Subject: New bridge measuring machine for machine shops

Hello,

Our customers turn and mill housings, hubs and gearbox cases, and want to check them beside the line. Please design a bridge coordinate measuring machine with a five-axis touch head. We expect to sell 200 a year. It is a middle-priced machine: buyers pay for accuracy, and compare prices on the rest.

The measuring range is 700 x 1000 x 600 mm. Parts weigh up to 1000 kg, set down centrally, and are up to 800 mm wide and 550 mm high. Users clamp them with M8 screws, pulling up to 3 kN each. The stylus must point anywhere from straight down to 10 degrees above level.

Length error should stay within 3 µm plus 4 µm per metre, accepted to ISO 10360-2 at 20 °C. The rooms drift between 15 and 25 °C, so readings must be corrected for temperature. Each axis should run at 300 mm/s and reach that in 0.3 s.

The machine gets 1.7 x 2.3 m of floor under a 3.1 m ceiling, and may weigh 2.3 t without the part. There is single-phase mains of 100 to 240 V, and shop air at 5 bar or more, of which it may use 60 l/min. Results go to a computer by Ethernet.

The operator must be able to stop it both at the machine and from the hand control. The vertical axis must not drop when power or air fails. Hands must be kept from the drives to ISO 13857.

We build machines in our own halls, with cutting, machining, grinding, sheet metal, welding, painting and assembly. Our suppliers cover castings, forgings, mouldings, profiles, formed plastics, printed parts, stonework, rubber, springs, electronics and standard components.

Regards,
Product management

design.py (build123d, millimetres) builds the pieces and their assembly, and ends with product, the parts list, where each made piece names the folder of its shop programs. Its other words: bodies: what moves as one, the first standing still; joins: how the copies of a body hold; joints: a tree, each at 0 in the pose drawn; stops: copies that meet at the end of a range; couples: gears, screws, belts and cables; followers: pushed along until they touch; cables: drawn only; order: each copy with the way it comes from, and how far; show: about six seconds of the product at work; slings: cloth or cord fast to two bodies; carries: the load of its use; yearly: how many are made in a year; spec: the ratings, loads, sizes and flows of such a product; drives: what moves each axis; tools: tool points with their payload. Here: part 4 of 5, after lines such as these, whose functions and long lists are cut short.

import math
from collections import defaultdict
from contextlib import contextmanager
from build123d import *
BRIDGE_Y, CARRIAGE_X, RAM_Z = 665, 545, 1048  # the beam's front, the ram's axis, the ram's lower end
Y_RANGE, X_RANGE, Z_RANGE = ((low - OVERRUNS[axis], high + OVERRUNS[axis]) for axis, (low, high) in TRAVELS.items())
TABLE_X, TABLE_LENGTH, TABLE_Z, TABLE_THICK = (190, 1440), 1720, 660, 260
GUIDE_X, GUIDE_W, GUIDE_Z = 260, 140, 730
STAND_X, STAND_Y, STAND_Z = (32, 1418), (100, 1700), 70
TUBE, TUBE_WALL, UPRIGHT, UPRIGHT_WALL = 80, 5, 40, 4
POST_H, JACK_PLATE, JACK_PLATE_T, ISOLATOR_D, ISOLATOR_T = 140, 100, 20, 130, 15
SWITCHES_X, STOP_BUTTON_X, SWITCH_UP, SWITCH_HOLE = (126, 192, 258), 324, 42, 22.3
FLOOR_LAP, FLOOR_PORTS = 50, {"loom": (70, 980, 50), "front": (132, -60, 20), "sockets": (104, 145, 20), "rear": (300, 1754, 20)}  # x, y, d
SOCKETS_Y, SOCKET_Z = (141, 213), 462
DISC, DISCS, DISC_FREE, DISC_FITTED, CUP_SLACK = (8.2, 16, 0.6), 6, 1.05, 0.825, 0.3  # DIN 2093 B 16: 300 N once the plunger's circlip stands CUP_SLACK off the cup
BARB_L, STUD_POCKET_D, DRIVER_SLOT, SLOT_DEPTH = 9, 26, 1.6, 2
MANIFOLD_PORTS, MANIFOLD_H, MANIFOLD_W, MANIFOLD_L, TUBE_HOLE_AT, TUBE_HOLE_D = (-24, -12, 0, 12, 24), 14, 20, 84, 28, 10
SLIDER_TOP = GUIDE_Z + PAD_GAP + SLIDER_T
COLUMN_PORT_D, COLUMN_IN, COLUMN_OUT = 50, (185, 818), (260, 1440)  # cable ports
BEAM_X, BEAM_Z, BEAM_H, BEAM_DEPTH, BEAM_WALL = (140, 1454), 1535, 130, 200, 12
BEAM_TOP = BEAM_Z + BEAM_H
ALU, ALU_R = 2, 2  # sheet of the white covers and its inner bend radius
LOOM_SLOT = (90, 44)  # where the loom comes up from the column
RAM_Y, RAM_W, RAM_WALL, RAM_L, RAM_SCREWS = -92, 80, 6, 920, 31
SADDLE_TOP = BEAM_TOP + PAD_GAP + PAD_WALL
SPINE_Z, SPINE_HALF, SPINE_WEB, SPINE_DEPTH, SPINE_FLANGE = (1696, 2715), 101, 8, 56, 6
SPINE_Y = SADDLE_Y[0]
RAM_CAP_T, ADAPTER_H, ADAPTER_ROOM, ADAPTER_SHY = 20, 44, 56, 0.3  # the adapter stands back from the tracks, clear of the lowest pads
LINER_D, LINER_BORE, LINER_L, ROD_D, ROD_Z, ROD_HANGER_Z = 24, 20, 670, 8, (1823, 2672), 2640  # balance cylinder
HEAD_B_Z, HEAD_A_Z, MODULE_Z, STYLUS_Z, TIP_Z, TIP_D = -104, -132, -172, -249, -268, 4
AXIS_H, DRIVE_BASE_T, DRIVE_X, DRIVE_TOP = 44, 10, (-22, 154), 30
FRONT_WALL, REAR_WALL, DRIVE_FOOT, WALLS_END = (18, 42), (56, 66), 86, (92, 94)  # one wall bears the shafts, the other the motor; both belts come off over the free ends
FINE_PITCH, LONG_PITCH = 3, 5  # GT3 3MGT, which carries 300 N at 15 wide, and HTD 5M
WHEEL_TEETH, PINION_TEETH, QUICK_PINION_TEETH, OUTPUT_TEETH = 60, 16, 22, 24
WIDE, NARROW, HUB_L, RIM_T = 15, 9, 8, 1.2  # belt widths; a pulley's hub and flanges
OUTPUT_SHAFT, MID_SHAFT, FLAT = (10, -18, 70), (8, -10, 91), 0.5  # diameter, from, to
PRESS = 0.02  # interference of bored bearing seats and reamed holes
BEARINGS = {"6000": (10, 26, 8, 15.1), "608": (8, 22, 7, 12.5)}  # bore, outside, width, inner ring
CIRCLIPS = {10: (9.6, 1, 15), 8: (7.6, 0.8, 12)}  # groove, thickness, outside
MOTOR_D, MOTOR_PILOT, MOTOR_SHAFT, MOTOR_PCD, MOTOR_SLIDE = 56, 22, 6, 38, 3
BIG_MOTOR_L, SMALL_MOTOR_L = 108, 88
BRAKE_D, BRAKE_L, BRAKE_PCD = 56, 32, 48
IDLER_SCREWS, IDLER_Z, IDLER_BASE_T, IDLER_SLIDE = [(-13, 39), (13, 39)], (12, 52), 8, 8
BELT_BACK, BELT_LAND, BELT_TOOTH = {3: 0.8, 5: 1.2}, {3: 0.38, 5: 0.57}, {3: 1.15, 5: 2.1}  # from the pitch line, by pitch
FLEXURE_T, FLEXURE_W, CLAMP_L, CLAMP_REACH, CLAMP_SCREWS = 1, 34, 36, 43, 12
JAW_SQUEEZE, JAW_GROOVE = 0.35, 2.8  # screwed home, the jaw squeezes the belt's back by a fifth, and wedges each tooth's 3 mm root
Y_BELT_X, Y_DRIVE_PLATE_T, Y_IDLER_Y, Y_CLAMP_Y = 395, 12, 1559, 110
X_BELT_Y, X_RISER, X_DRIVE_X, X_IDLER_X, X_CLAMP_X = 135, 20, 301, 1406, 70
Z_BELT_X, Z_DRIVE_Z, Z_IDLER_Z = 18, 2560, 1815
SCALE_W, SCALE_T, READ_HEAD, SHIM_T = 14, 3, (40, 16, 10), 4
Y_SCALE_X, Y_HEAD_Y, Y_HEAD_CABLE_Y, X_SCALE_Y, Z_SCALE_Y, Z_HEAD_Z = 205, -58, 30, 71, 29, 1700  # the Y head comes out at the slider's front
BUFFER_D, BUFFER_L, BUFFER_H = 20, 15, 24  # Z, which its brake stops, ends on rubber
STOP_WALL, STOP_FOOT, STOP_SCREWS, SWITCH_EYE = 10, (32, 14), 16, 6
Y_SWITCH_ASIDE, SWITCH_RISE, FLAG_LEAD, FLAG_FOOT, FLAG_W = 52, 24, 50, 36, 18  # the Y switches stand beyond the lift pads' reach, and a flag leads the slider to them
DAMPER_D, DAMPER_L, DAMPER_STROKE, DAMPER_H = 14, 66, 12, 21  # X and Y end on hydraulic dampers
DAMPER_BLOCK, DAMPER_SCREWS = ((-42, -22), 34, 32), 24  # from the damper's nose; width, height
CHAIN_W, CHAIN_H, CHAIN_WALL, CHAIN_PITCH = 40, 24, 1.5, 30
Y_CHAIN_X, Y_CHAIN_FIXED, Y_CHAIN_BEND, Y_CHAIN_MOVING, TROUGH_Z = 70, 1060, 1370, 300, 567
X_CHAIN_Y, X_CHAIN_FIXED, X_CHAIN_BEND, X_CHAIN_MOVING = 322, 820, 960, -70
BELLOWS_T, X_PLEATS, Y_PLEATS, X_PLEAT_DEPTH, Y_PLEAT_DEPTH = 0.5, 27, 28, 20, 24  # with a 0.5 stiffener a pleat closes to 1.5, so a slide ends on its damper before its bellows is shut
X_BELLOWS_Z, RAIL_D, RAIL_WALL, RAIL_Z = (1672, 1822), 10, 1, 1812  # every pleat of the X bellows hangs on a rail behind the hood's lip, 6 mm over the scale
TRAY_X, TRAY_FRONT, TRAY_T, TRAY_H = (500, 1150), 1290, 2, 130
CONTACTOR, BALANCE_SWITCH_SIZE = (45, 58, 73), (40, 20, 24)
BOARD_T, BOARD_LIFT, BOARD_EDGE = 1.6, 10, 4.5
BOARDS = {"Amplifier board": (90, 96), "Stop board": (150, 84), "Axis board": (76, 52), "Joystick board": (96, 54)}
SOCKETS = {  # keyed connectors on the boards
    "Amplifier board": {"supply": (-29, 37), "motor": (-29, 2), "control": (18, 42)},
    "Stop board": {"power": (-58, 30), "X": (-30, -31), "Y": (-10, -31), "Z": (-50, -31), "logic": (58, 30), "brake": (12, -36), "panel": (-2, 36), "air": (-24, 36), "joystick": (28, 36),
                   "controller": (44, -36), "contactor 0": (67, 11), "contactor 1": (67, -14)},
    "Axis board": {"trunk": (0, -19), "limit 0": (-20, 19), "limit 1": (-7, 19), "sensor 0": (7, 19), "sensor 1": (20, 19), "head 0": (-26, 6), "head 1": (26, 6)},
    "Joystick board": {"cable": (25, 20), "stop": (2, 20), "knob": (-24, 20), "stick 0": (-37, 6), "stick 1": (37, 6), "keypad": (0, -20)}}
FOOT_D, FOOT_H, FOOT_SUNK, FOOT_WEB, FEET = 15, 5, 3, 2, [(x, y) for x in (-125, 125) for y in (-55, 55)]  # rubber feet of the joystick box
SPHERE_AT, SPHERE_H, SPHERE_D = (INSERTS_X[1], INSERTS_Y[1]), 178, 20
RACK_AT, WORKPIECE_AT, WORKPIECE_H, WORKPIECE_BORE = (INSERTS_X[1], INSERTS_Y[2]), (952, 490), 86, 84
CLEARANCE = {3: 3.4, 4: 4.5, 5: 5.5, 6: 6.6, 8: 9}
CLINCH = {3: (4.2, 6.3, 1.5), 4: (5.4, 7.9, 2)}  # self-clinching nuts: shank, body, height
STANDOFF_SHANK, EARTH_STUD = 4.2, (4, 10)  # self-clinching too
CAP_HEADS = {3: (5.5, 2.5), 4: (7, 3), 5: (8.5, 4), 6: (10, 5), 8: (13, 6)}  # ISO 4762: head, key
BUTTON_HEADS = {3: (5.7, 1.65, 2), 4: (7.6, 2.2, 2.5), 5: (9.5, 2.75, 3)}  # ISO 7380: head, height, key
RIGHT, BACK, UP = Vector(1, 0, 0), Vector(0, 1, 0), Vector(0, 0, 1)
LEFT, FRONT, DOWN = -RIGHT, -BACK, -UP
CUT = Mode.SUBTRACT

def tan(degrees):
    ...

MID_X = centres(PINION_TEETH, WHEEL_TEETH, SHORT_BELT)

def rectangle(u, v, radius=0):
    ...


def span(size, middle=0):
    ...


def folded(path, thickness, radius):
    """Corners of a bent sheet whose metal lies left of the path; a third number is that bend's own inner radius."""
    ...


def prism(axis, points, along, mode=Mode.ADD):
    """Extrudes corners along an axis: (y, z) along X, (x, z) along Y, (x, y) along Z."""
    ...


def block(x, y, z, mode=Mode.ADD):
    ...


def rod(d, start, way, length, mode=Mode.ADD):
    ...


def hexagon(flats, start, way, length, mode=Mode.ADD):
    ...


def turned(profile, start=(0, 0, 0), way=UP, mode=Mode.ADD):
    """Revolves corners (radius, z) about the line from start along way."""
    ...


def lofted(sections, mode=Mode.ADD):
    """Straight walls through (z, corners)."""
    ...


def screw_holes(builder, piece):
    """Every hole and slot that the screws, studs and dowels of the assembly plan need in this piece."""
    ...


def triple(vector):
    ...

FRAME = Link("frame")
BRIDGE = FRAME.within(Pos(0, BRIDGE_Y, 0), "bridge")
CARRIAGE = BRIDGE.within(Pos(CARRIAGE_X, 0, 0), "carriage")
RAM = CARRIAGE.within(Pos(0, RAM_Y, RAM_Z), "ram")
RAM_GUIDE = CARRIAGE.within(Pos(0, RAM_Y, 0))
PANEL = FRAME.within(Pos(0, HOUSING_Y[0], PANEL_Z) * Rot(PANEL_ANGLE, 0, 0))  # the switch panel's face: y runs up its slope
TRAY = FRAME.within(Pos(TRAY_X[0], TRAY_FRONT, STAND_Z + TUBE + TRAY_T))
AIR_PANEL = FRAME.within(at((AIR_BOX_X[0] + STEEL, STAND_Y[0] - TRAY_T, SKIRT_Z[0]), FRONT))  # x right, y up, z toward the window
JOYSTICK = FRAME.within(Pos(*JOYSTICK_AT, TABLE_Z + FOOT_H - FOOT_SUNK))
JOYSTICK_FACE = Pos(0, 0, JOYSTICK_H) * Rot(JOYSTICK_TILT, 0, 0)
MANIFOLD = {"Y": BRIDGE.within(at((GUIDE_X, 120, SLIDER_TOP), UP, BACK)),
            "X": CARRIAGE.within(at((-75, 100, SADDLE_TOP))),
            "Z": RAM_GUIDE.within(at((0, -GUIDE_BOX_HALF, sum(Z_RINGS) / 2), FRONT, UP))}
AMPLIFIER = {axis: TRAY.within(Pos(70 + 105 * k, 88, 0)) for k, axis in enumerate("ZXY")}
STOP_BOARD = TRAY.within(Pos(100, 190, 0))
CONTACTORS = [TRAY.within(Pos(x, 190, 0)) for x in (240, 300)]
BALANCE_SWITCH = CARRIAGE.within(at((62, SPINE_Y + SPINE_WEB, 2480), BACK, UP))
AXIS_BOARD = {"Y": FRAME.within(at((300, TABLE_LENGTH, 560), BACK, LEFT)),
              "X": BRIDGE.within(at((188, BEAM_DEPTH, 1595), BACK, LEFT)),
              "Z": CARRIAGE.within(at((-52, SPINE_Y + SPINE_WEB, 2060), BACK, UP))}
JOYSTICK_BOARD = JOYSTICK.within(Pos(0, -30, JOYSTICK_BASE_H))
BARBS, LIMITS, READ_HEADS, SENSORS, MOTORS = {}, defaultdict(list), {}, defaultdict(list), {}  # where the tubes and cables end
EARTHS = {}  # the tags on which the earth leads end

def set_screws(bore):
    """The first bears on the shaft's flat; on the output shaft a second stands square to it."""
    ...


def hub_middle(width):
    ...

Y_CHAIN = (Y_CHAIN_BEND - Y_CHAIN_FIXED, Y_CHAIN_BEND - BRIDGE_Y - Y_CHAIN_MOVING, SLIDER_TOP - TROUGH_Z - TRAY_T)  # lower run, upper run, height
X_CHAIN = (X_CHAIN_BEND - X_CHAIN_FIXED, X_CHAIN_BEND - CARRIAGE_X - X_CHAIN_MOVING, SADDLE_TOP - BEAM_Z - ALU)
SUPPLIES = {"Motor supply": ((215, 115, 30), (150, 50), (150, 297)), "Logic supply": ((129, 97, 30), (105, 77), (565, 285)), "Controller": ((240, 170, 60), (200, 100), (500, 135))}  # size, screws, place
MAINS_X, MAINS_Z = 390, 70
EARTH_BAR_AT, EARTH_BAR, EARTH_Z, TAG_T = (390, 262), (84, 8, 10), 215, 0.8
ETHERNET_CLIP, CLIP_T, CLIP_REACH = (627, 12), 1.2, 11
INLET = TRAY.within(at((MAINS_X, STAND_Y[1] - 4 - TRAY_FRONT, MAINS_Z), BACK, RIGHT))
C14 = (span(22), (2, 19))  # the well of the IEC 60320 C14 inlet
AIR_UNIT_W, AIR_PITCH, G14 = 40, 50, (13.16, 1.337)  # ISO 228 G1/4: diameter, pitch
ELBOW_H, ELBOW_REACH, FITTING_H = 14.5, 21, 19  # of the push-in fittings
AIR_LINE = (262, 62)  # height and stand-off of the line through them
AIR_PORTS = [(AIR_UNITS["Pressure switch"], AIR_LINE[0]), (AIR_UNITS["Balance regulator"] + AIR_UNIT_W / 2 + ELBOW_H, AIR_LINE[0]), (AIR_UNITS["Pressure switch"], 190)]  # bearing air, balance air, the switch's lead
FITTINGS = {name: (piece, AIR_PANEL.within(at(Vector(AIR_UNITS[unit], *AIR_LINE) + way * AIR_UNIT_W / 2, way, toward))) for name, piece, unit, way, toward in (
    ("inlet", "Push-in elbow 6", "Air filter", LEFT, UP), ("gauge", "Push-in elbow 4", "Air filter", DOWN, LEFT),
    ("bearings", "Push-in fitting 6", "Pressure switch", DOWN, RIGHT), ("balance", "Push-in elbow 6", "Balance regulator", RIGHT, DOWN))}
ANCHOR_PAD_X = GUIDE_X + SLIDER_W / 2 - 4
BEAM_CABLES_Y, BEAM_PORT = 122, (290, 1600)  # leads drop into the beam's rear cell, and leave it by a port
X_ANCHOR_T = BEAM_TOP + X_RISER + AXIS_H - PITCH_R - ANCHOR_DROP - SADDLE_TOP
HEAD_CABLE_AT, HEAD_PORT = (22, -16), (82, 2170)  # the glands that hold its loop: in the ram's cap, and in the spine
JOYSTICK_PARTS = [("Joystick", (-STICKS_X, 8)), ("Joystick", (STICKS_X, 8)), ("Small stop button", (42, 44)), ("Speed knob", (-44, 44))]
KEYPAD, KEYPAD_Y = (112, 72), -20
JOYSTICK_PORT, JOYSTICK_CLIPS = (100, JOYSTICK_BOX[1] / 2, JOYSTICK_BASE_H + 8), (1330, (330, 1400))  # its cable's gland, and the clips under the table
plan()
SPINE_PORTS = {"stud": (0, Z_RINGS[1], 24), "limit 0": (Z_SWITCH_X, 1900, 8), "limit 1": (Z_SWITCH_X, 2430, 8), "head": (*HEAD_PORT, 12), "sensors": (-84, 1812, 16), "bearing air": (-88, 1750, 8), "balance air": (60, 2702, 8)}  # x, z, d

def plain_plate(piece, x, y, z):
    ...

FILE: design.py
def make_x_drive_plate():
    return plain_plate("X drive plate", (-DRIVE_X[1], -DRIVE_X[0] - 2), (-17, DRIVE_FOOT + 2), (0, X_RISER))


def make_idler_riser():
    return plain_plate("Idler riser", (-26, 42), (-X_RISER, 0), IDLER_Z)


def make_x_belt_anchor():
    return plain_plate("X belt anchor", span(20), span(FLEXURE_W), (-X_ANCHOR_T, 0))


def make_clamp_plate():
    return plain_plate("Clamp plate", span(CLAMP_L), span(FLEXURE_W + 1), (-6, 0))


def make_y_belt_anchor():
    face = Y_BELT_X - ANCHOR_PAD_X
    with BuildPart() as anchor:
        prism("X", [(-18, -14), (face, -14), (face, 28), (face - 8, 28), (face - 8, 0, 3), (-18, 0)], span(28))
        screw_holes(anchor, "Y belt anchor")
    return anchor.part


def make_idler_base():
    top = IDLER_BASE_T - AXIS_H
    with BuildPart() as base:
        prism("Z", [(-26, -AXIS_H), (42, -AXIS_H), (42, -14), (34, -14), (34, top), (-26, top)], IDLER_Z)  # the lug carries the tension screw
        screw_holes(base, "Idler base")
    return base.part


def make_idler_block():
    low = IDLER_BASE_T - AXIS_H
    with BuildPart() as slide:
        block(span(48), (low, low + 10), IDLER_Z)
        block(span(28), (low, 12), (IDLER_Z[0], IDLER_Z[0] + 12))
        with BuildSketch(Plane.XZ.offset(-low)):
            with Locations(*IDLER_SCREWS):
                SlotCenterToCenter(IDLER_SLIDE, CLEARANCE[6])
        extrude(amount=-10, mode=CUT)
        rod(8.1, (0, 0, IDLER_Z[0]), UP, 12, CUT)  # the axle
        screw_holes(slide, "Idler block")
    return slide.part


AXLE_Z = (-14, 9, 12, 20.5, 23, 35)  # slotted end, collar, shank, relief, thread


def make_idler_axle():
    groove, thick, _ = CIRCLIPS[8]
    end, collar, shank, neck, stud, tip = AXLE_Z
    with BuildPart() as axle:
        turned([(0, end), (3.5, end), (4, end + 0.5), (4, collar), (6, collar), (6, shank), (4, shank), (4, neck), (3.1, neck), (3.1, stud), (4, stud), (4, tip - 0.8), (3.2, tip), (0, tip)])  # M8 for the lock nut
        turned(rectangle((groove / 2, 5), (-collar - thick - 0.1, -collar)), mode=CUT)  # DIN 471
        block(span(10), span(DRIVER_SLOT), (AXLE_Z[0], AXLE_Z[0] + SLOT_DEPTH), CUT)
    return axle.part

def make_flexure():
    """Stiff along the belt and soft across it, so that only thrust reaches the slide."""
    wide, neck, end = FLEXURE_W / 2, 8, CLAMP_REACH + CLAMP_L / 2
    side = [(-10, wide, 2), (10, wide, 2), (13, neck, 2), (22, neck, 2), (25, wide, 2), (end, wide, 2)]
    with BuildPart() as flexure:
        prism("Z", [(x, -y, r) for x, y, r in side] + side[::-1], (0, FLEXURE_T))
        screw_holes(flexure, "Flexure")
    return flexure.part


def make_clamp_jaw():
    land = BELT_BACK[LONG_PITCH] + BELT_LAND[LONG_PITCH]
    with BuildPart() as jaw:
        block(span(CLAMP_L), span(FLEXURE_W + 1), (0, 8))
        block(span(CLAMP_L), span(WIDE + 1), (0, land - JAW_SQUEEZE), CUT)
        with BuildSketch():
            with GridLocations(LONG_PITCH, 0, 7, 1):
                SlotCenterToCenter(WIDE, JAW_GROOVE, rotation=90)  # the belt's teeth lie in these
        extrude(amount=land + BELT_TOOTH[LONG_PITCH] + 0.1, mode=CUT)
        screw_holes(jaw, "Clamp jaw")
    return jaw.part


def make_stop_block():
    face, (long, high) = -BUFFER_L, STOP_FOOT
    with BuildPart() as stop:
        prism("Y", [(face, 0), (face, BUFFER_H + 12), (face - STOP_WALL, BUFFER_H + 12), (face - STOP_WALL, high, 1.5), (face - long, high), (face - long, 0)], span(28))
        screw_holes(stop, "Stop block")
    return stop.part


def make_damper_block():
    along, wide, high = DAMPER_BLOCK
    return plain_plate("Damper block", along, span(wide), (0, high))


def make_switch_riser():
    return plain_plate("Switch riser", span(30), span(FLAG_W), (0, SWITCH_RISE))


def make_switch_flag():
    return plain_plate("Switch flag", span(FLAG_W), (-FLAG_LEAD, FLAG_FOOT), (0, ALU))


def circuit_board(piece):
    with BuildPart() as laminate:
        prism("Z", rectangle(*map(span, BOARDS[piece]), 3), (0, BOARD_T))
        screw_holes(laminate, piece)
    return laminate.part


def make_amplifier_board():
    return circuit_board("Amplifier board")


def make_stop_board():
    return circuit_board("Stop board")


def make_axis_board():
    return circuit_board("Axis board")


def make_joystick_board():
    return circuit_board("Joystick board")


# ---------------------------------------------------------------- bought parts, to their outside sizes


def make_screw(d, length):
    head, key = CAP_HEADS[d]
    with BuildPart() as screw:
        turned([(0, -length), (d / 2 - 0.3, -length), (d / 2, 0.3 - length), (d / 2, 0), (head / 2, 0), (head / 2, 0.9 * d), (head / 2 - d / 10, d), (0, d)])
        hexagon(key, (0, 0, d), DOWN, 0.55 * d, CUT)
    return screw.part


def make_button_screw(d, length):
    head, high, key = BUTTON_HEADS[d]
    with BuildPart() as screw:
        turned([(0, -length), (d / 2 - 0.3, -length), (d / 2, 0.3 - length), (d / 2, 0), (head / 2, 0), (head / 2, 0.15 * high), (0.45 * head, 0.45 * high), (0.65 * key, high), (0, high)])
        hexagon(key, (0, 0, high), DOWN, 0.6 * high, CUT)
    return screw.part


def make_set_screw(d, length):
    with BuildPart() as screw:
        turned([(0, -length), (d / 2 - 0.4, -length), (d / 2, 0.4 - length), (d / 2, 0), (0, 0)])
        hexagon(d / 2, (0, 0, 0), DOWN, 0.4 * length, CUT)
    return screw.part


def make_nut(d, flats, high):
    with BuildPart() as nut:
        hexagon(flats, (0, 0, 0), UP, high)
        turned([(d / 2, 0), (flats / 2, 0), (0.6 * flats, 0.06 * flats), (0.6 * flats, high - 0.06 * flats), (flats / 2, high), (d / 2, high)], mode=Mode.INTERSECT)
    return nut.part


def make_ring(bore, d, high):
    with BuildPart() as ring:
        turned(rectangle((bore / 2, d / 2), (0, high)))
    return ring.part


def make_lock_nut(d, flats, steel, high):
    with BuildPart() as nut:
        add(make_nut(d, flats, steel))
        turned([(d / 2, steel), (0.47 * flats, steel), (0.4 * flats, high), (d / 2, high)])  # the nylon ring's collar
    return nut.part


def make_clinch_nut(d):
    shank, body, high = CLINCH[d]
    with BuildPart() as nut:
        turned([(d / 2, -0.9), (shank / 2, -0.9), (shank / 2, 0), (body / 2, 0), (body / 2, high), (d / 2, high)])
    return nut.part


def make_stud():
    d, length = EARTH_STUD
    with BuildPart() as stud:
        turned([(0, 0), (d / 2, 0), (d / 2, length - 0.45), (d / 2 - 0.45, length), (0, length)])
    return stud.part


def make_grommet(hole, bore, thickness):
    """The cone leads it into its hole, and the barb springs out behind the sheet."""
    r, lip, barb = hole / 2, 2, 1
    with BuildPart() as ring:
        turned([(bore / 2, lip, 0.4), (r + lip, lip, 0.8), (r + lip, 0), (r, 0), (r, -thickness), (r + barb, -thickness), (r - barb / 2, -thickness - lip), (bore / 2, -thickness - lip, 0.4)])
    return ring.part


def make_edge_trim():
    with BuildPart() as trim:
        for out, z, mode in ((3, (0, 1.5), Mode.ADD), (0, (-ALU, 0), Mode.ADD), (3, (-ALU - 1.5, -ALU), Mode.ADD), (-1.5, (-ALU - 1.5, 1.5), CUT)):
            prism("Z", rectangle(*(span(size + 2 * out) for size in LOOM_SLOT), 10 + out), z, mode)
    return trim.part


def make_cable_clip(d):
    """A P-clip, with its screw at the origin."""
    r = d / 2 + CLIP_T
    with BuildPart() as clip:
        prism("Z", rectangle((-CLIP_REACH, 5), span(8), 0), (0, 2 * CLIP_T))
        rod(2 * r, (-CLIP_REACH, -5, r + 0.05), BACK, 10)
        rod(d, (-CLIP_REACH, -5, r + 0.05), BACK, 10, CUT)
        screw_holes(clip, f"Cable clip {d}")
    return clip.part


def make_cable_gland():
    with BuildPart() as gland:
        hexagon(15, (0, 0, 0), UP, 3.5)
        turned([(0, -8), (6, -8), (6, 5.5), (8.3, 5.5), (8.3, 17), (6, 22), (0, 22)])
        rod(5, (0, 0, -8), UP, 30, CUT)  # closed on its cable
    return gland.part


def make_blanking_plug(d):
    with BuildPart() as plug:
        turned([(0, -6), (d / 2 + 0.1 + PRESS / 2, -6), (d / 2 + 0.1 + PRESS / 2, 0), (d / 2 + 1, 0), (d / 2 + 1, 8), (0, 8)])
    return plug.part


def make_lid_insert():
    with BuildPart() as insert:
        turned(rectangle((2, 2.5), (-8, 0)))
    return insert.part


def make_o_ring(bore, cord):
    with BuildPart() as ring:
        Torus((bore + cord) / 2, cord / 2)
    return ring.part


def make_bolt(length):
    with BuildPart() as bolt:
        hexagon(30, (0, 0, 0), UP, 12.5)
        rod(20, (0, 0, 0), DOWN, length)
    return bolt.part


def make_dowel():
    with BuildPart() as pin:
        turned([(0, 0), (2.4, 0), (3, 0.6), (3, 19.4), (2.4, 20), (0, 20)])
    return pin.part


def make_standoff(d, flats, length):
    with BuildPart() as standoff:
        hexagon(flats, (0, 0, 0), UP, length)
        rod(d, (0, 0, 0), DOWN, 2 * d)
        rod(d, (0, 0, length), DOWN, 8 if d == 3 else 12, CUT)
    return standoff.part


def make_bearing_ring(size, outer):
    bore, d, wide, inner = BEARINGS[size]
    return make_ring(inner + 0.1, d, wide) if outer else make_ring(bore, inner, wide)


def make_circlip(d):
    groove, thick, outside = CIRCLIPS[d]
    with BuildPart() as clip:
        turned(rectangle((groove / 2, outside / 2), (0, thick)))
        block((0, outside), span(1.5), (0, thick), CUT)
    return clip.part


def make_disc_springs():
    """Stacked alternately, with the outer edges at the ends, and pressed to their fitted height."""
    (inner, outer, t), lap = (DISC[0] / 2, DISC[1] / 2, DISC[2]), 0.02
    with BuildPart() as stack:
        for k in range(DISCS):
            low, high = k * DISC_FITTED - lap * (k > 0), (k + 1) * DISC_FITTED
            first, second = (inner, outer) if k % 2 else (outer, inner)
            turned([(first, low), (first, low + t), (second, high), (second, high - t)])
    return stack.part


def toothed_wheel(teeth, pitch, width):
    r, half = teeth * pitch / (2 * math.pi) - BELT_LAND[pitch], width / 2 + 0.5
    with BuildPart() as wheel:
        with BuildSketch(Plane.XY.offset(-half)):
            Circle(r)
            with PolarLocations(r - BELT_TOOTH[pitch] + 0.28 * pitch, teeth):
                Circle(0.31 * pitch, mode=CUT)
        extrude(amount=2 * half)
        for z in (-half - RIM_T, half):
            rod(2 * r + 5, (0, 0, z), UP, RIM_T)
    return wheel.part


def pulley_hub(teeth):
    return 26 if teeth > QUICK_PINION_TEETH else 18


def make_pulley(teeth, width, bore):
    with BuildPart() as wheel:
        add(toothed_wheel(teeth, LONG_PITCH if teeth == OUTPUT_TEETH else FINE_PITCH, width))
        rod(pulley_hub(teeth), (0, 0, hub_middle(width) - HUB_L / 2), UP, HUB_L)
        rod(bore, (0, 0, -20), UP, 40, CUT)
        for way in set_screws(bore):
            rod(4 if teeth > QUICK_PINION_TEETH else 3, (0, 0, hub_middle(width)), way, 15, CUT)
    return wheel.part


def make_idler_wheel():
    with BuildPart() as wheel:
        add(toothed_wheel(OUTPUT_TEETH, LONG_PITCH, WIDE))
        seat = (BEARINGS["608"][1] - PRESS / 2) / 2
        turned([(0, -10), (seat, -10), (seat, -2), (9, -2), (9, 2), (seat, 2), (seat, 10), (0, 10)], mode=CUT)
    return wheel.part


def make_belt(small, large, pitch, width, distance, tooth_at=0):
    """Round two pulleys, the small one at the origin."""
    # The teeth that lie in the pulleys' grooves are left out
    radii = [teeth * pitch / (2 * math.pi) for teeth in (small, large)]
    lean = math.asin((radii[1] - radii[0]) / distance)
    along, out = Vector(math.cos(lean), math.sin(lean)), Vector(-math.sin(lean), math.cos(lean))
    run, high, land = distance * math.cos(lean), BELT_TOOTH[pitch], -BELT_LAND[pitch]
    places = [s for k in range(int(run / pitch)) if math.sqrt(2 * radii[0] * high) + pitch < (s := tooth_at % pitch + k * pitch) < run - math.sqrt(2 * radii[1] * high) - pitch]
    teeth = [(s + u * pitch, land - v * high) for s in places for u, v in ((-0.3, 0), (-0.18, 1), (0.18, 1), (0.3, 0))]
    wires = []
    for level, between in ((BELT_BACK[pitch], []), (land, teeth)):
        upper = [along * s + out * (radii[0] + h) for s, h in [(0, level), *between, (run, level)]]
        lower = [Vector(p.X, -p.Y) for p in upper[::-1]]
        wires.append(Wire([*Wire.make_polygon(upper, close=False).edges(), Edge.make_three_point_arc(upper[-1], (distance + radii[1] + level, 0), lower[0]),
                           *Wire.make_polygon(lower, close=False).edges(), Edge.make_three_point_arc(lower[-1], (-radii[0] - level, 0), upper[0])]))
    return Solid.extrude(Face(wires[0], wires[1:]).translate((0, 0, -width / 2)), UP * width).transform_shape(Matrix())


def make_motor_stator(piece, length):
    with BuildPart() as stator:
        r = MOTOR_D / 2
        turned([(3.05, 2), (MOTOR_PILOT / 2, 2), (MOTOR_PILOT / 2, 0), (r, 0), (r, 22 - length), (22, 22 - length), (22, 2 - length), (20, -length), (0, -length), (0, 6 - length), (3.05, 6 - length),
                (3.05, 30 - length), (17.5, 30 - length), (17.5, -14), (3.05, -14)])  # the encoder is in the narrow end
        block(span(16), (20, r + 2), (4 - length, 18 - length))  # keyed socket for power and encoder
        screw_holes(stator, piece)
    return stator.part


def make_motor_rotor(length):
    with BuildPart() as rotor:
        turned([(0, 35), (2.7, 35), (3, 34.7), (3, -14.1), (17, -14.1), (17, 30.1 - length), (3, 30.1 - length), (3, 8 - length), (0, 8 - length)])
        block(span(6), (3 - FLAT, 4), (23, 35), CUT)
    return rotor.part


def make_brake_body():
    with BuildPart() as body:
        turned(rectangle((9, BRAKE_D / 2), (0, 3)))  # friction flange
        turned(rectangle((7.5, BRAKE_D / 2), (8, BRAKE_L)))  # armature, springs and coil
        with PolarLocations(BRAKE_PCD / 2, 3):
            Cylinder(2.75, 9, align=(Align.CENTER, Align.CENTER, Align.MIN))
        screw_holes(body, "Brake body")
    return body.part


def make_brake_disc():
    with BuildPart() as disc:
        turned([(4, 3.05), (20, 3.05), (20, 7.95), (7, 7.95), (7, 14), (4, 14)])
        block((4 - FLAT, 5), span(4), (3.05, 14))  # the bore's flat
    return disc.part


def make_buffer():
    with BuildPart() as buffer:
        rod(BUFFER_D, (0, 0, 0), UP, BUFFER_L)
        rod(6, (0, 0, 0), DOWN, 10)
    return buffer.part


def make_damper_body():
    r = DAMPER_D / 2
    with BuildPart() as body:
        turned([(2.05, 0), (r - 1, 0), (r - 1, -2), (r, -3), (r, 1 - DAMPER_L), (r - 1, -DAMPER_L), (0, -DAMPER_L), (0, -20 - DAMPER_STROKE), (4.05, -20 - DAMPER_STROKE), (4.05, -14), (2.05, -14)])
    return body.part


def make_damper_rod():
    with BuildPart() as plunger:
        turned([(0, DAMPER_STROKE), (1.6, DAMPER_STROKE), (2, DAMPER_STROKE - 0.4), (2, -14), (4, -14), (4, -20), (0, -20)])
    return plunger.part


def make_barb():
    with BuildPart() as barb:
        hexagon(7, (0, 0, 0), UP, 3)
        turned([(0, -4), (2.5, -4), (2.5, 0), (1.4, 0), (1.4, 5), (1.7, 5), (1.2, BARB_L), (0, BARB_L)])
        rod(1.6, (0, 0, -4), UP, BARB_L + 4, CUT)
    return barb.part


def make_manifold():
    with BuildPart() as block_:
        block(span(MANIFOLD_L), span(MANIFOLD_W), (0, MANIFOLD_H))
        rod(6.2, (-MANIFOLD_L / 2, 0, MANIFOLD_H / 2), RIGHT, MANIFOLD_L, CUT)
        for x in MANIFOLD_PORTS:
            rod(4.2, (x, -MANIFOLD_W / 2, MANIFOLD_H / 2), BACK, MANIFOLD_W, CUT)  # push-in ports
        screw_holes(block_, "Manifold")
    return block_.part


def make_scale(travel):
    with BuildPart() as glass:
        block(span(travel[1] - travel[0] + READ_HEAD[0] + 8), span(SCALE_W), (0, SCALE_T))
    return glass.part


def make_box_unit(piece, length, width, height):
    with BuildPart() as unit:
        prism("Z", rectangle(span(length), span(width), 1.5), (0, height))
        screw_holes(unit, piece)
    return unit.part


def make_limit_switch():
    with BuildPart() as switch:
        prism("Y", [(-15, 0), (15, 0), (15, 12), (-3, 12), (-3, 6), (-15, 6)], span(18))
        screw_holes(switch, "Limit switch")
    return switch.part


def make_contactor():
    wide, deep, high = CONTACTOR
    with BuildPart() as contactor:
        block(span(wide), span(deep + 22), (0, 4))
        block(span(wide), span(deep), (4, high - 18))
        block(span(wide), span(deep / 2), (high - 18, high))
        screw_holes(contactor, "Contactor")
    return contactor.part


def make_balance_switch():
    length = BALANCE_SWITCH_SIZE[0]
    with BuildPart() as switch:
        add(make_box_unit("Balance switch", *BALANCE_SWITCH_SIZE))
        rod(6.2, (0, 0, 10), LEFT, length / 2, CUT)
        rod(4.2, (0, 0, 10), RIGHT, length / 2, CUT)
    return switch.part


def make_chain(piece, lower, upper, height):
    with BuildPart() as links:
        for wall, mode in ((0, Mode.ADD), (CHAIN_WALL, CUT)):
            r, deep = height / 2 - wall, CHAIN_H - 2 * wall
            prism("Y", folded([(0, wall), (lower + r, wall), (lower + r, height - wall), (lower - upper, height - wall)], deep, r - deep), span(CHAIN_W - 2 * wall), mode)
        for start, count, z in ((0, lower // CHAIN_PITCH, 0), (lower - upper, upper // CHAIN_PITCH, height - CHAIN_H)):
            with Locations(*[(start + (k + 1) * CHAIN_PITCH, 0, z + CHAIN_H / 2) for k in range(int(count) - 1)]):
                Box(0.6 * CHAIN_PITCH, CHAIN_W - 2 * CHAIN_WALL, CHAIN_H, mode=CUT)  # between the links' crossbars
        block((0, 22), span(CHAIN_W - 2 * CHAIN_WALL), (CHAIN_WALL, CHAIN_H), CUT)  # open end brackets
        block((lower - upper, lower - upper + 22), span(CHAIN_W - 2 * CHAIN_WALL), (height - CHAIN_H, height - CHAIN_WALL), CUT)
        screw_holes(links, piece)
    return links.part


def make_bellows(axis, length, width, pleats, depth):
    """Pleats along x between two end frames; the folds run along the axis given."""
    frame, half = 1.5, depth / 2
    step = (length - 2 * frame) / (2 * pleats)
    thick = min(BELLOWS_T * math.hypot(1, depth / step), half)
    top = [(frame + k * step, half - (depth - thick) * (k % 2)) for k in range(2 * pleats + 1)]
    with BuildPart() as cloth:
        prism(axis, [(0, -half), (frame, -half), *[(x, v - thick) for x, v in top], (length - frame, -half), (length, -half), (length, half), *top[::-1], (0, half)], width)
        if axis == "Z":
            block((-1, length + 1), span(RAIL_D + 0.4), span(RAIL_D + 0.4, RAIL_Z - 0.1), CUT)  # punched for the rail
    return cloth.part


def make_levelling_foot():
    with BuildPart() as foot:
        turned([(0, 0), (50, 0), (50, 10), (20, 22), (10, 22), (10, 115), (0, 115)])
        hexagon(24, (0, 0, 22), UP, 10)
    return foot.part


def make_isolator():
    with BuildPart() as pad:
        rod(ISOLATOR_D - 6, (0, 0, 0), UP, ISOLATOR_T)
    return pad.part


def make_rubber_foot():
    with BuildPart() as foot:
        turned([(CLEARANCE[3] / 2, 0), (FOOT_D / 2, 0), (FOOT_D / 2 - 1, -FOOT_H), (3.5, -FOOT_H), (3.5, -FOOT_WEB), (CLEARANCE[3] / 2, -FOOT_WEB)])
    return foot.part


def make_mains_inlet():
    with BuildPart() as inlet:
        prism("Z", rectangle(span(50), span(58), 5), (0, 3))
        block(span(27), span(47), (-26, 0))
        block(*C14, (-14, 3), CUT)
        block(span(19), (-21, -9), (3, 6))  # rocker
        screw_holes(inlet, "Mains inlet")
    return inlet.part


def make_mains_plug():
    middle = sum(C14[1]) / 2
    with BuildPart() as plug:
        block(*((low - PRESS, high + PRESS) for low, high in C14), (-14, 3))
        lofted([(3, rectangle(span(26), span(21, middle), 3)), (32, rectangle(span(22), span(17, middle), 3))])
        turned([(0, 32), (7, 32), (5, 52), (0, 52)], (0, middle, 0))
    return plug.part


def make_earth_tag():
    with BuildPart() as tag:
        prism("Z", rectangle((-4.5, 16), span(9), 4), (0, TAG_T))
        screw_holes(tag, "Earth tag")
    return tag.part


def air_ports(branch):
    """The G1/4 ports of an air unit, as (mouth, way in)."""
    return [(UP * AIR_LINE[1] - way * AIR_UNIT_W / 2, way) for way in (RIGHT, LEFT, UP)[:2 + branch]]


def make_air_unit(piece, below, gauge=False, branch=False):
    """A module of the air unit on its wall bracket: below is the (d, length) of its bowl or knob."""
    z = AIR_LINE[1]
    with BuildPart() as unit:
        block(span(AIR_UNIT_W), (10, 50), (0, 3))
        block(span(16), (10, 18), (3, z))
        prism("Y", rectangle(span(AIR_UNIT_W), span(AIR_UNIT_W, z), 4), (-18, 18))
        turned([(0, 0), (below[0] / 2, 0), (below[0] / 2, below[1], 8), (0, below[1])], (0, -18, z), FRONT)
        if gauge:
            rod(10, (0, 0, z + 20), UP, 6)
            rod(40, (0, 0, z + 26), UP, 20)
        for mouth, way in air_ports(branch):
            rod(8, mouth, way, AIR_UNIT_W / 2, CUT)
            rod(G14[0], mouth, way, 11, CUT)
        screw_holes(unit, piece)
    return unit.part


def make_nipple():
    half = (AIR_PITCH - AIR_UNIT_W) / 2 + 7
    with BuildPart() as nipple:
        hexagon(14, (0, 0, -3), UP, 6)
        rod(G14[0], (0, 0, -half), UP, 2 * half)
        rod(8, (0, 0, -half), UP, 2 * half, CUT)
    return nipple.part


def make_push_in(tube, elbow):
    """A G1/4 push-in fitting; an elbow swivels, and takes its tube along x."""
    with BuildPart() as fitting:
        rod(G14[0], (0, 0, 0), DOWN, 7)
        hexagon(16, (0, 0, 0), UP, 5.5)
        if elbow:
            rod(12.8, (0, 0, 0), UP, ELBOW_H + 6.4)
            rod(11.8, (0, 0, ELBOW_H), RIGHT, ELBOW_REACH)
            rod(tube + 0.2, (0, 0, ELBOW_H), RIGHT, ELBOW_REACH, CUT)
        else:
            rod(11.8, (0, 0, 0), UP, FITTING_H)
            rod(tube + 0.2, (0, 0, 2), UP, FITTING_H, CUT)
        rod(tube - 1.5, (0, 0, -7), UP, 7 + ELBOW_H, CUT)
    return fitting.part


def make_air_inlet():
    """A ball valve on a bulkhead elbow, with the hose coupling below it."""
    with BuildPart() as valve:
        rod(12, (0, 0, 0), DOWN, 12)
        hexagon(19, (0, 0, 0), UP, 6)
        rod(14, (0, 0, 6), UP, 12)
        turned([(0, 32), (7, 32), (7, 8), (9, 8), (9, -20), (6, -20), (6, -30), (13, -30), (13, -62), (7, -68), (0, -68)], (0, 0, 18), RIGHT)
        block((32, 56), span(24), (8, 28))
    return valve.part


def panel_part(thread, depth, above):
    """A part that stands in a round hole: above is its outline over the panel, as (radius, z)."""
    with BuildPart() as part:
        turned([(0, -depth), (thread / 2, -depth), (thread / 2, 0), *above, (0, above[-1][1])])
    return part.part


def make_inlet_gauge():
    return panel_part(12, 12, [(9, 0), (9, 5), (14, 5), (14, 20), (12.5, 21)])


def make_sensor_socket():
    return panel_part(12, 12, [(7.5, 0), (7.5, 2), (6, 2), (6, 8)])


def make_push_button():
    return panel_part(22, 40, [(15, 0), (15, 9), (13.5, 11), (11.5, 11), (11.5, 13)])


def make_key_switch():
    with BuildPart() as switch:
        add(panel_part(22, 40, [(15, 0), (15, 9), (13.5, 11), (10, 11), (10, 16)]))
        block(span(3), span(18), (16, 28))
    return switch.part


def make_stop_button():
    return panel_part(22, 45, [(25, 0), (25, 1.5), (14, 1.5), (14, 16), (20, 16), (20, 24), (16, 29), (8, 31)])


def make_small_stop_button():
    return panel_part(12, 22, [(11, 0), (11, 10), (15, 10), (15, 18), (11, 22)])


def make_speed_knob():
    return panel_part(12, 16, [(10, 0), (10, 3), (8, 4), (7, 18)])


def make_joystick():
    return panel_part(22, 24, [(19, 0), (19, 3), (11, 9), (5, 14), (5, 22), (8, 24), (9, 54), (7, 57)])


def make_keypad():
    with BuildPart() as keypad:
        block(span(KEYPAD[0]), span(KEYPAD[1]), (0, 1.2))
        with Locations((0, -8, 1.2)):
            with GridLocations(17, 15, 6, 3):
                Box(13, 11, 1)
    return keypad.part


def make_reference_sphere():
    with BuildPart() as sphere:
        Sphere(SPHERE_D / 2)
        turned([(0, -32), (2, -32), (2, -24), (4.5, -24), (2.5, -8), (0, -8)])
    return sphere.part


def make_module_rack():
    with BuildPart() as rack:
        prism("Z", rectangle((-16, 60), span(36), 8), (0, 12))
        rod(16, (32, 0, 12), UP, 138)
        block((32, 140), span(26), (96, 112))
        for x in (62, 92, 122):
            rod(13.2, (x, 0, 82), UP, 38)
        screw_holes(rack, "Module rack")
    return rack.part


def make_workpiece():
    r = WORKPIECE_BORE / 2
    with BuildPart() as hub:
        turned([(20, 0), (46, 0), (46, 24), (54, 30), (54, 56), (60, 58), (60, WORKPIECE_H - 2), (58, WORKPIECE_H), (r, WORKPIECE_H), (r, 30), (20, 30)])
    return hub.part


def make_head_body():
    low = HEAD_B_Z + ADAPTER_H
    with BuildPart() as body:
        lofted([(z, [(u * c - v * s, u * s + v * c) for c, s in ((1, 0), (0, 1), (-1, 0), (0, -1)) for u, v in ((half, 0.56 * half), (0.56 * half, half))]) for z, half in ((low, 28), (low + 14, 34), (0, 34))])
        rod(30, (0, -32, -29), FRONT, 4)  # round badge
        turned([(0, low), (10.05, low), (10.05, low + 10), (14.05, low + 10), (14.05, low + 16), (0, low + 16)], mode=CUT)
        screw_holes(body, "Head body")
    return body.part


def make_head_yoke():
    top = HEAD_B_Z - HEAD_A_Z
    with BuildPart() as yoke:
        turned([(0, -23), (25, -23, 20), (25, top - 0.1), (10, top - 0.1), (10, top + 10.05), (14, top + 10.05), (14, top + 15.95), (0, top + 15.95)])
        block(span(60), span(22), (-30, top - 7), CUT)
        for way in (FRONT, BACK):
            rod(28, way * 16, way, 10)  # round badges on the A axis
        rod(8.1, FRONT * 18, BACK, 36, CUT)
    return yoke.part


def make_head_swivel():
    with BuildPart() as swivel:
        rod(36, FRONT * 10.95, BACK, 21.9)
        rod(8, FRONT * 17.9, BACK, 35.8)
        rod(13.2, (0, 0, 0), DOWN, HEAD_A_Z - MODULE_Z)
    return swivel.part


def make_probe_module():
    length = MODULE_Z - STYLUS_Z
    with BuildPart() as module:
        turned([(0, 0), (6.6, 0), (6.6, -17), (2, -22), (2, 14 - length), (3.5, 13 - length), (3.5, 2 - length), (2, -length), (1, -length), (1, 5 - length), (0, 5 - length)])  # M2 x 0.4 for the stylus
    return module.part


def make_stylus():
    with BuildPart() as stylus:
        turned([(0, 3), (1, 3), (1, 0), (1.5, 0), (1.5, -4), (0.75, -6), (0.75, TIP_Z - STYLUS_Z), (0, TIP_Z - STYLUS_Z)])
        with Locations((0, 0, TIP_Z - STYLUS_Z)):
            Sphere(TIP_D / 2)
    return stylus.part



CABLES = []
LEAD, GREY_LEAD, AIR_TUBE, EARTH_LEAD = "black rubber", "#8a8c90 plastic", "#3f7fd0 plastic", "#b8c020 plastic"
FLOOR_RUN, UNDER_TABLE = 4, TABLE_Z - TABLE_THICK - 28  # heights at which cables lie; ties on adhesive bases hold the long runs


def via(link, *points, radius=0):
    """Corners of a cable's way, as (body, point, bend radius); with no radius it bends at 3.5 diameters."""
    return [(link.body, link.point(point), radius) for point in points]


def cable(d, finish, *legs):
    corners = [corner for leg in legs for corner in leg]
    runs = [b[1] - a[1] for a, b in zip(corners, corners[1:])]
    wanted = [0, *(max(corner[2], 3.5 * d) * tan(a.get_angle(b) / 2) for corner, a, b in zip(corners[1:], runs, runs[1:])), 0]
    room = [min(1, run.length / (wanted[k] + wanted[k + 1] + 1e-9)) for k, run in enumerate(runs)]
    through = []
    for k, (body, point, _) in enumerate(corners):
        cut = wanted[k] * min(room[max(k - 1, 0):k + 1])
        for way, side in [(runs[k - 1].normalized(), -1)] * (k > 0) + [(runs[k % len(runs)].normalized(), 1)] * (k < len(runs)):
            if not through or (point + way * side * cut - Vector(through[-1][1])).length > 0.5:
                through.append([body, triple(point + way * side * cut), triple(way)])
    CABLES.append({"d": d, "finish": finish, "through": through})


def beside(corners, offset):
    """The way of one cable of a loom, which keeps its place in the loom through every bend."""
    way = [(corners[0][0], corners[0][1] + offset, 0)]
    for (_, before, _), (body, corner, radius), (_, after, _) in zip(corners, corners[1:], corners[2:]):
        a, b = (corner - before).normalized(), (after - corner).normalized()
        mitre = (a + b).normalized()
        inward = offset.dot((b - a * a.dot(b)).normalized()) if a.dot(b) < 0.9999 else 0
        way.append((body, corner + offset - a * (offset.dot(mitre) / a.dot(mitre)), radius - inward))
        offset -= mitre * 2 * offset.dot(mitre)
    return way + [(corners[-1][0], corners[-1][1] + offset, 0)]


def socket(link, piece, name, rise=22):
    """Down into a connector on a board."""
    return via(link, *((*SOCKETS[piece][name], BOARD_T + z) for z in (BOARD_LIFT + rise, BOARD_LIFT)))


def terminal(unit, x, y, rise=30):
    """Down into a terminal on top of a unit on the tray, from its middle."""
    size, _, place = SUPPLIES[unit]
    return via(TRAY, *((place[0] + x, place[1] + y, size[2] + z) for z in (rise, 0)))


def motor_plug(axis, rise):
    length = BIG_MOTOR_L if axis == "Y" else SMALL_MOTOR_L
    return via(MOTORS[axis], *((0, MOTOR_D / 2 + 2 + y, 11 - length) for y in (rise, 0)))


def barb(tag, straight=9):
    pad, tip = BARBS[tag]
    return via(pad, Vector(tip) + RIGHT * straight, Vector(tip) + LEFT * 4)


def fitting(name, straight):
    """Into a push-in fitting of the air set."""
    piece, seat = FITTINGS[name]
    mouth, way = (Vector(ELBOW_REACH, 0, ELBOW_H), RIGHT) if "elbow" in piece else (UP * FITTING_H, UP)
    return via(seat, mouth + way * straight, mouth - way * 12)


def port(axis, x, side, reach=TUBE_HOLE_AT, depth=None):
    """Out of a manifold's side port, and down through the hole beside it if that has a depth."""
    return via(MANIFOLD[axis], (x, side * (MANIFOLD_W / 2 - 3), MANIFOLD_H / 2), (x, side * reach, MANIFOLD_H / 2), *([(x, side * reach, -depth)] if depth else []))


def through_port(axis, end, reach=24):
    return via(MANIFOLD[axis], *((end * (MANIFOLD_L / 2 + x), 0, MANIFOLD_H / 2) for x in (reach, -6)))


def spine_port(name, front, back, dx=0, dz=0):
    x, z, _ = SPINE_PORTS[name]
    return via(CARRIAGE, (x + dx, SPINE_Y - front, z + dz), (x + dx, SPINE_Y + SPINE_WEB + back, z + dz))


def chain_way(fixed, moving, start, along, size):
    """The middle of an energy chain, from its fixed end round the bend to its moving end."""
    (lower, upper, height), low = size, Vector(start) + UP * CHAIN_H / 2
    r = (height - CHAIN_H) / 2
    return via(fixed, low, low + along * (lower + r), low + along * (lower + r) + UP * 2 * r, radius=r) + via(moving, fixed.point(low + along * (lower - upper) + UP * 2 * r) - moving.datum.position)


def wire_tray():
    amplifier = lambda axis, name, rise: socket(AMPLIFIER[axis], "Amplifier board", name, rise)
    stop = lambda name, rise: socket(STOP_BOARD, "Stop board", name, rise)
    x, y, z = TRAY.point((MAINS_X, STAND_Y[1] - 4 - TRAY_FRONT, MAINS_Z))
    cable(8, LEAD, via(INLET, *((0, sum(C14[1]) / 2, out) for out in (52, 90))), via(FRAME, (x, y + 90, FLOOR_RUN), (x + 300, y + 170, FLOOR_RUN)))
    cable(6, LEAD, via(FRAME, (x - 6, y - 26, z), (x - 6, y - 70, z)), terminal("Motor supply", 99, 35, z - TRAY.datum.position.Z - 30))
    cable(6, LEAD, via(FRAME, (x + 6, y - 26, z), (x + 6, y - 70, z)), terminal("Logic supply", -56, 30, z - TRAY.datum.position.Z - 30))
    tag = lambda name: via(EARTHS[name], (34, 0, 2.2), (12, 0, 2.2))
    bar = lambda k: via(TRAY, *((EARTH_BAR_AT[0] + 9 * k, EARTH_BAR_AT[1], EARTH_BAR[2] + z) for z in (0, 16)))
    cable(3, EARTH_LEAD, via(FRAME, (x, y - 26, z - 16), (x, y - 50, z - 16)), tag("tray"))
    cable(3, EARTH_LEAD, via(FRAME, (x + 6, y - 26, z - 16), (x + 6, y - 60, z - 16)), bar(0)[::-1])
    (left, right), (front, back), top = [side + inward * 60 for side, inward in zip(STAND_X, (1, -1))], [end + inward * 60 for end, inward in zip(STAND_Y, (1, -1))], STAND_Z + TUBE + 12
    for k, name, way in ((-2, "left", [(left, back + 15), (left, 940)]), (-1, "stand", [(1130, back + 10)]), (1, "Rear skirt", [(1240, back + 15)]),
                         (2, "right", [(right, back), (right, 940)]), (3, "Front skirt", [(right - 5, back - 5), (right - 5, front), (1290, front)])):
        cable(3, EARTH_LEAD, bar(k), via(FRAME, *((*point, top) for point in [(x + 9 * k, way[0][1]), *way])), tag(name))
    pole = lambda k, x, y, rise: via(CONTACTORS[k], *((x, y * 3 * CONTACTOR[1] / 8, CONTACTOR[2] - 18 + z) for z in (rise, 0)))
    cable(5, LEAD, terminal("Motor supply", 99, -35, 65)[::-1], pole(1, -10, 1, 40))
    cable(5, LEAD, pole(1, -10, -1, 40)[::-1], pole(0, -10, -1, 40))
    cable(5, LEAD, pole(0, -10, 1, 45)[::-1], stop("power", 88))
    for k in (0, 1):
        cable(4, GREY_LEAD, pole(k, 12, 1 - 2 * k, 28 + 26 * k)[::-1], stop(f"contactor {k}", 71 + 26 * k))
    cable(4, LEAD, terminal("Logic supply", -56, -15, 50)[::-1], stop("logic", 68))
    cable(4, LEAD, terminal("Logic supply", -56, -33, 60)[::-1], terminal("Controller", 95, 70))
    cable(4, GREY_LEAD, terminal("Controller", -105, 70)[::-1], stop("controller", 78))
    for k, axis in enumerate("YXZ"):
        cable(4, LEAD, stop(axis, 26)[::-1], amplifier(axis, "supply", 26))
        cable(4, GREY_LEAD, terminal("Controller", -105, 18 * k - 20, 20)[::-1], amplifier(axis, "control", 50 + 10 * k))
    x, y, z = TRAY.point((ETHERNET_CLIP[0], -50, 3 + CLIP_T + 0.05))
    cable(6, GREY_LEAD, terminal("Controller", 105, 30)[::-1], via(FRAME, (x, y + 265, 242), (x, y + 265, z), (x, y, z), (x, y, FLOOR_RUN)),
          via(FRAME, (100, 700, FLOOR_RUN), (-75, 150, FLOOR_RUN), (-30, 0, FLOOR_RUN), (120, 70, FLOOR_RUN), (330, 20, FLOOR_RUN), radius=70))  # Ethernet

def wire_loom():
    """Eight lines go through the Y chain and up the column, and six of them on through the X chain to the spine."""
    (x, y, _), low, pitch = FLOOR_PORTS["loom"], 262, 8.5
    first = (via(FRAME, (640, 1200, low), (640, y, low), (x, y, low), (x, y, TROUGH_Z + TRAY_T + CHAIN_H / 2), radius=45)
             + chain_way(FRAME, BRIDGE, (x, Y_CHAIN_FIXED, TROUGH_Z + TRAY_T), BACK, Y_CHAIN)
             + via(BRIDGE, (x, COLUMN_IN[0], SLIDER_TOP - CHAIN_H / 2), (230, COLUMN_IN[0], 858), (230, COLUMN_IN[0], 930), radius=40))
    second = (via(BRIDGE, (COLUMN_OUT[0], 150, 1300), (COLUMN_OUT[0], 150, COLUMN_OUT[1]), (COLUMN_OUT[0], X_CHAIN_Y, COLUMN_OUT[1]), (COLUMN_OUT[0], X_CHAIN_Y, BEAM_Z + ALU + CHAIN_H / 2), radius=35)
              + chain_way(BRIDGE, CARRIAGE, (X_CHAIN_FIXED, X_CHAIN_Y, BEAM_Z + ALU), RIGHT, X_CHAIN)
              + via(CARRIAGE, (-125, X_CHAIN_Y, SADDLE_TOP - CHAIN_H / 2), (-125, X_CHAIN_Y, 1772), (-125, 250, 1772), radius=35))

    def lower(column, row):
        return beside(first, UP * column * pitch + RIGHT * row * 4)

    def upper(column, row):
        return beside(second, BACK * column * pitch + RIGHT * row * 4)

    def branch(dz):
        return via(BRIDGE, *((COLUMN_OUT[0] - 14, y, z + dz) for y, z in ((150 - dz, 1300), (150 - dz, COLUMN_OUT[1]), (250 + dz, COLUMN_OUT[1]))))

    amplifier = lambda axis: socket(AMPLIFIER[axis], "Amplifier board", "motor", 95)[::-1]
    beam = lambda name, rise: socket(AXIS_BOARD["X"], "Axis board", name, rise)
    riser = lambda x, y, z: via(CARRIAGE, (x, 110, z), (x, y, z))
    switch = lambda x: via(BALANCE_SWITCH, *((x, 2, BALANCE_SWITCH_SIZE[2] + z) for z in (25, 0)))
    cable(6, LEAD, amplifier("X"), lower(0.5, 1), branch(8), via(BRIDGE, (COLUMN_OUT[0] - 14, 258, 1795)), motor_plug("X", 36))
    cable(5, GREY_LEAD, terminal("Controller", -60, -70, 40)[::-1], lower(1.5, 1), branch(0), via(BRIDGE, (COLUMN_OUT[0] - 14, 250, 1490)), beam("trunk", 36))
    cable(3, GREY_LEAD, via(BRIDGE, *((Y_SCALE_X, y, z) for y, z in ((Y_HEAD_Y + 20, GUIDE_Z + 7), (Y_HEAD_CABLE_Y, GUIDE_Z + 7), (Y_HEAD_CABLE_Y, 1000)))), branch(-8), via(BRIDGE, (COLUMN_OUT[0] - 14, 242, 1545)), beam("head 0", 28))
    cable(6, LEAD, amplifier("Z"), lower(-0.5, 1), upper(0, 1), riser(59, 20, 1772), via(CARRIAGE, (59, 20, 2300), (39, 76, 2500)), motor_plug("Z", 21))
    cable(4, LEAD, socket(STOP_BOARD, "Stop board", "brake", 90)[::-1], lower(-1.5, 1), upper(1, 1), riser(64, 30, 1780), switch(-5))
    cable(3, LEAD, switch(5)[::-1], via(CARRIAGE, (64, 30, Z_DRIVE_Z + MID_X - 18), (Z_BELT_X + BRAKE_L - FRONT_WALL[0], 30, Z_DRIVE_Z + MID_X - 18)))
    cable(5, GREY_LEAD, terminal("Controller", -40, -70, 48)[::-1], lower(1.5, -1), upper(-1, 1), riser(-56, 36, 1764), via(CARRIAGE, (-56, 36, 1980)), socket(AXIS_BOARD["Z"], "Axis board", "trunk", 40))
    loop = via(RAM_GUIDE, (HEAD_PORT[0], 32, 2330), (*HEAD_CABLE_AT, 2330), radius=35)  # its crown rises with the ram, at half the speed
    cable(5, GREY_LEAD, terminal("Controller", -20, -70, 56)[::-1], lower(0.5, -1), upper(1, -1), riser(HEAD_PORT[0], 23, 1764), spine_port("head", 33, 42)[::-1], loop,
          via(RAM, (*HEAD_CABLE_AT, RAM_L + RAM_CAP_T + 23), (*HEAD_CABLE_AT, 120), (0, 0, 20), (0, 0, -ADAPTER_H), radius=30))
    back = lambda name, x: fitting(name, 140)[::-1] + via(FRAME, (x, 1100 + x / 5, 315), (x + 250, 1100 + x / 5, 315), (x + 250, 1330 - x / 5, 300), (640, 1330 - x / 5, 280), radius=25)
    cable(6, AIR_TUBE, back("balance", 330), lower(-1.5, -1), upper(0, -1), riser(58, 32, 1785), via(CARRIAGE, (58, 32, 1850), (44, 28, 1900), (44, 8, 2300)), via(BALANCE_SWITCH, (-60, 0, 10), (-14, 0, 10)))
    cable(4, AIR_TUBE, via(BALANCE_SWITCH, (14, 0, 10), (60, 0, 10)), spine_port("balance air", 22, 19)[::-1], via(RAM_GUIDE, (0, 0, SPINE_PORTS["balance air"][1]), (0, 0, ROD_Z[1] + BARB_L - 4)))
    cable(6, AIR_TUBE, back("bearings", 250), lower(-0.5, -1)[:-2], via(BRIDGE, (GUIDE_X - 45, 190, 845), (GUIDE_X, 200, 845)), through_port("Y", 1, 38))
    cable(6, AIR_TUBE, through_port("Y", -1)[::-1], via(BRIDGE, (GUIDE_X, 54, 900)), upper(-1, -1), via(CARRIAGE, (-125, 215, 1772), (-5, 100, 1772)), through_port("X", 1, 28))
    cable(6, AIR_TUBE, through_port("X", -1)[::-1], via(CARRIAGE, (-141, 100, 1750)), spine_port("bearing air", 140, 75)[::-1], via(RAM_GUIDE, (0, -75, SPINE_PORTS["bearing air"][1])), through_port("Z", 1, 10)[1:])


def wire_sensors():
    rear = lambda name, rise: socket(AXIS_BOARD["Y"], "Axis board", name, rise)
    end, flank = FLOOR_PORTS["rear"][1], GUIDE_X + GUIDE_W / 2 + 7
    front, back = LIMITS["Y"]
    cable(3, LEAD, via(front, (-15, 0, 3), (-32, 0, 3)), via(FRAME, *((flank, y, z) for y, z in ((front.point((-32, 0, 0)).Y, GUIDE_Z + 3), (front.point((-32, 0, 0)).Y, TABLE_Z + 2), (end, TABLE_Z + 2)))), rear("limit 0", 22))
    cable(3, LEAD, via(back, (-15, 0, 3)), via(FRAME, (back.datum.position.X, end + 6, GUIDE_Z + SWITCH_RISE + 3)), rear("limit 1", 28))
    for k, sensor in enumerate(SENSORS["frame"]):
        cable(2.5, GREY_LEAD, via(sensor, (10, 0, 2), (end + 6 * k - sensor.datum.position.Y, 0, 2)), rear(f"sensor {k}", 22 + 6 * k))
    cable(5, GREY_LEAD, terminal("Controller", -80, -70, UNDER_TABLE - 222)[::-1], via(FRAME, (300, 1620, UNDER_TABLE - 10), (300, end, UNDER_TABLE - 10)), rear("trunk", 22))
    leads = [(f"limit {k}", 3, LEAD, switch, (15, 0, 5), 30) for k, switch in enumerate(LIMITS["X"])] + [(f"sensor {k}", 2.5, GREY_LEAD, sensor, (10, 0, 2), 24) for k, sensor in enumerate(SENSORS["bridge"])]
    for k, (name, d, finish, link, start, hole) in enumerate(leads):
        x, z = BEAM_PORT[0] + 6 * (k % 2) - 3, BEAM_PORT[1] + 6 * (k // 2) - 3
        cable(d, finish, via(link, start, (hole, 0, start[2]), (hole, 0, z - BEAM_TOP)), via(BRIDGE, (x, 150 + 6 * k, z), (x, BEAM_DEPTH + 30 + 4 * k, z)), socket(AXIS_BOARD["X"], "Axis board", name, 18 + 4 * k))
    spine = lambda name, rise: socket(AXIS_BOARD["Z"], "Axis board", name, rise)
    for k, switch in enumerate(LIMITS["Z"]):
        cable(3, LEAD, via(switch, (15, 0, 6)), spine_port(f"limit {k}", 6, 30), spine(f"limit {k}", 18))
    z = SPINE_PORTS["sensors"][1]
    for k, sensor in enumerate(SENSORS["carriage"]):
        cable(2.5, GREY_LEAD, via(sensor, (10, 0, 2), (z + 4 - sensor.datum.position.Z, 0, 2)), spine_port("sensors", 18, 36 + 5 * k, 4 * k - 2, 4), via(CARRIAGE, (-86 + 4 * k, 17 + 5 * k, 1990)), spine(f"sensor {k}", 24 + 5 * k))
    head = READ_HEADS["Z"].point((READ_HEAD[0] / 2, 0, 5)) - RAM_GUIDE.datum.position
    cable(3, GREY_LEAD, via(RAM_GUIDE, head, (head.X, head.Y, z - 6), (head.X, 47, z - 6)), spine_port("sensors", 18, 28, 0, -4), via(CARRIAGE, (-84, 9, 1985)), spine("head 0", 16))
    cable(3, GREY_LEAD, via(CARRIAGE, *((x, y, BEAM_TOP + z) for x, y, z in ((20, X_SCALE_Y, 7), (36, X_SCALE_Y, 7), (36, X_SCALE_Y, 75), (-46, 42, 75), (-46, 42, 300)))), spine("head 1", 48))


def wire_front():
    """Y motor, switch panel, workpiece sockets, pressure switch and joystick box, all back under the table to the tray."""
    def home(x):
        return via(FRAME, (x, 1440 + x / 2, UNDER_TABLE))

    def down(name, dx, high):
        x, y, _ = FLOOR_PORTS[name]
        return via(FRAME, (x + dx, y, high), (x + dx, y, UNDER_TABLE)) + home(x + dx)

    x, y, _ = motor_plug("Y", 21)[0][1]
    cable(6, LEAD, motor_plug("Y", 21)[::-1], via(FRAME, (x, y, 450)), down("front", 3, 450), via(TRAY, (150, 140, 180)), socket(AMPLIFIER["Y"], "Amplifier board", "motor", 120))
    backs = [via(PANEL, (x, SWITCH_UP, -depth), (x, SWITCH_UP, -62)) for x, depth in zip((*SWITCHES_X, STOP_BUTTON_X), (40, 40, 40, 45))]
    for a, b in zip(backs, backs[1:]):
        cable(3, LEAD, [(body, point + RIGHT * 6, 0) for body, point, _ in a], [(body, point + LEFT * 6, 0) for body, point, _ in b[::-1]])
    cable(5, LEAD, backs[0], via(FRAME, (SWITCHES_X[0], backs[0][1][1].Y, 600)), down("front", -3, 480), socket(STOP_BOARD, "Stop board", "panel", 150))
    for k, y in enumerate(SOCKETS_Y):
        cable(3, GREY_LEAD, via(FRAME, (12, y, SOCKET_Z), (50, y, SOCKET_Z)), down("sockets", 6 * k - 3, SOCKET_Z), terminal("Controller", 20 + 20 * k, 70, 140))
    x, y = AIR_PORTS[2]
    cable(3, LEAD, via(AIR_PANEL, (x, AIR_LINE[0] - 48, AIR_LINE[1]), (x, y, AIR_LINE[1]), (x, y, 98 - 1500)), socket(STOP_BOARD, "Stop board", "air", 58))
    x, y, z = JOYSTICK.point(JOYSTICK_PORT)
    edge, (along, clips), under = TABLE_X[1] + 8, JOYSTICK_CLIPS, TABLE_Z - TABLE_THICK - 2.55 - CLIP_T
    clear = BRIDGE_Y + Y_RANGE[0] - 45  # it crosses the table's margin in front of the leg's reach
    cable(5, LEAD, socket(JOYSTICK_BOARD, "Joystick board", "cable", 18)[::-1], via(FRAME, (x - 50, y - 28, z + 14), (x, y - 28, z), (x, y + 44, z), (x + 70, y + 44, TABLE_Z + 7), (x + 150, clear, TABLE_Z + 7)),
          via(FRAME, (edge, clear, TABLE_Z + 7), (edge, clear, UNDER_TABLE), (along, clear, under), (along, clips[1] + 40, under)),
          socket(STOP_BOARD, "Stop board", "joystick", 180))
    face = JOYSTICK.within(JOYSTICK_FACE)
    for name, (_, place), depth in zip(("stick 0", "stick 1", "stop", "knob"), JOYSTICK_PARTS, (24, 24, 22, 16)):
        cable(2, GREY_LEAD, via(face, (*place, -depth), (*place, -depth - 8)), socket(JOYSTICK_BOARD, "Joystick board", name, 12))
    cable(1, "#c08a30 plastic", via(face, (0, KEYPAD_Y, -1), (0, KEYPAD_Y, -9)), socket(JOYSTICK_BOARD, "Joystick board", "keypad", 12))
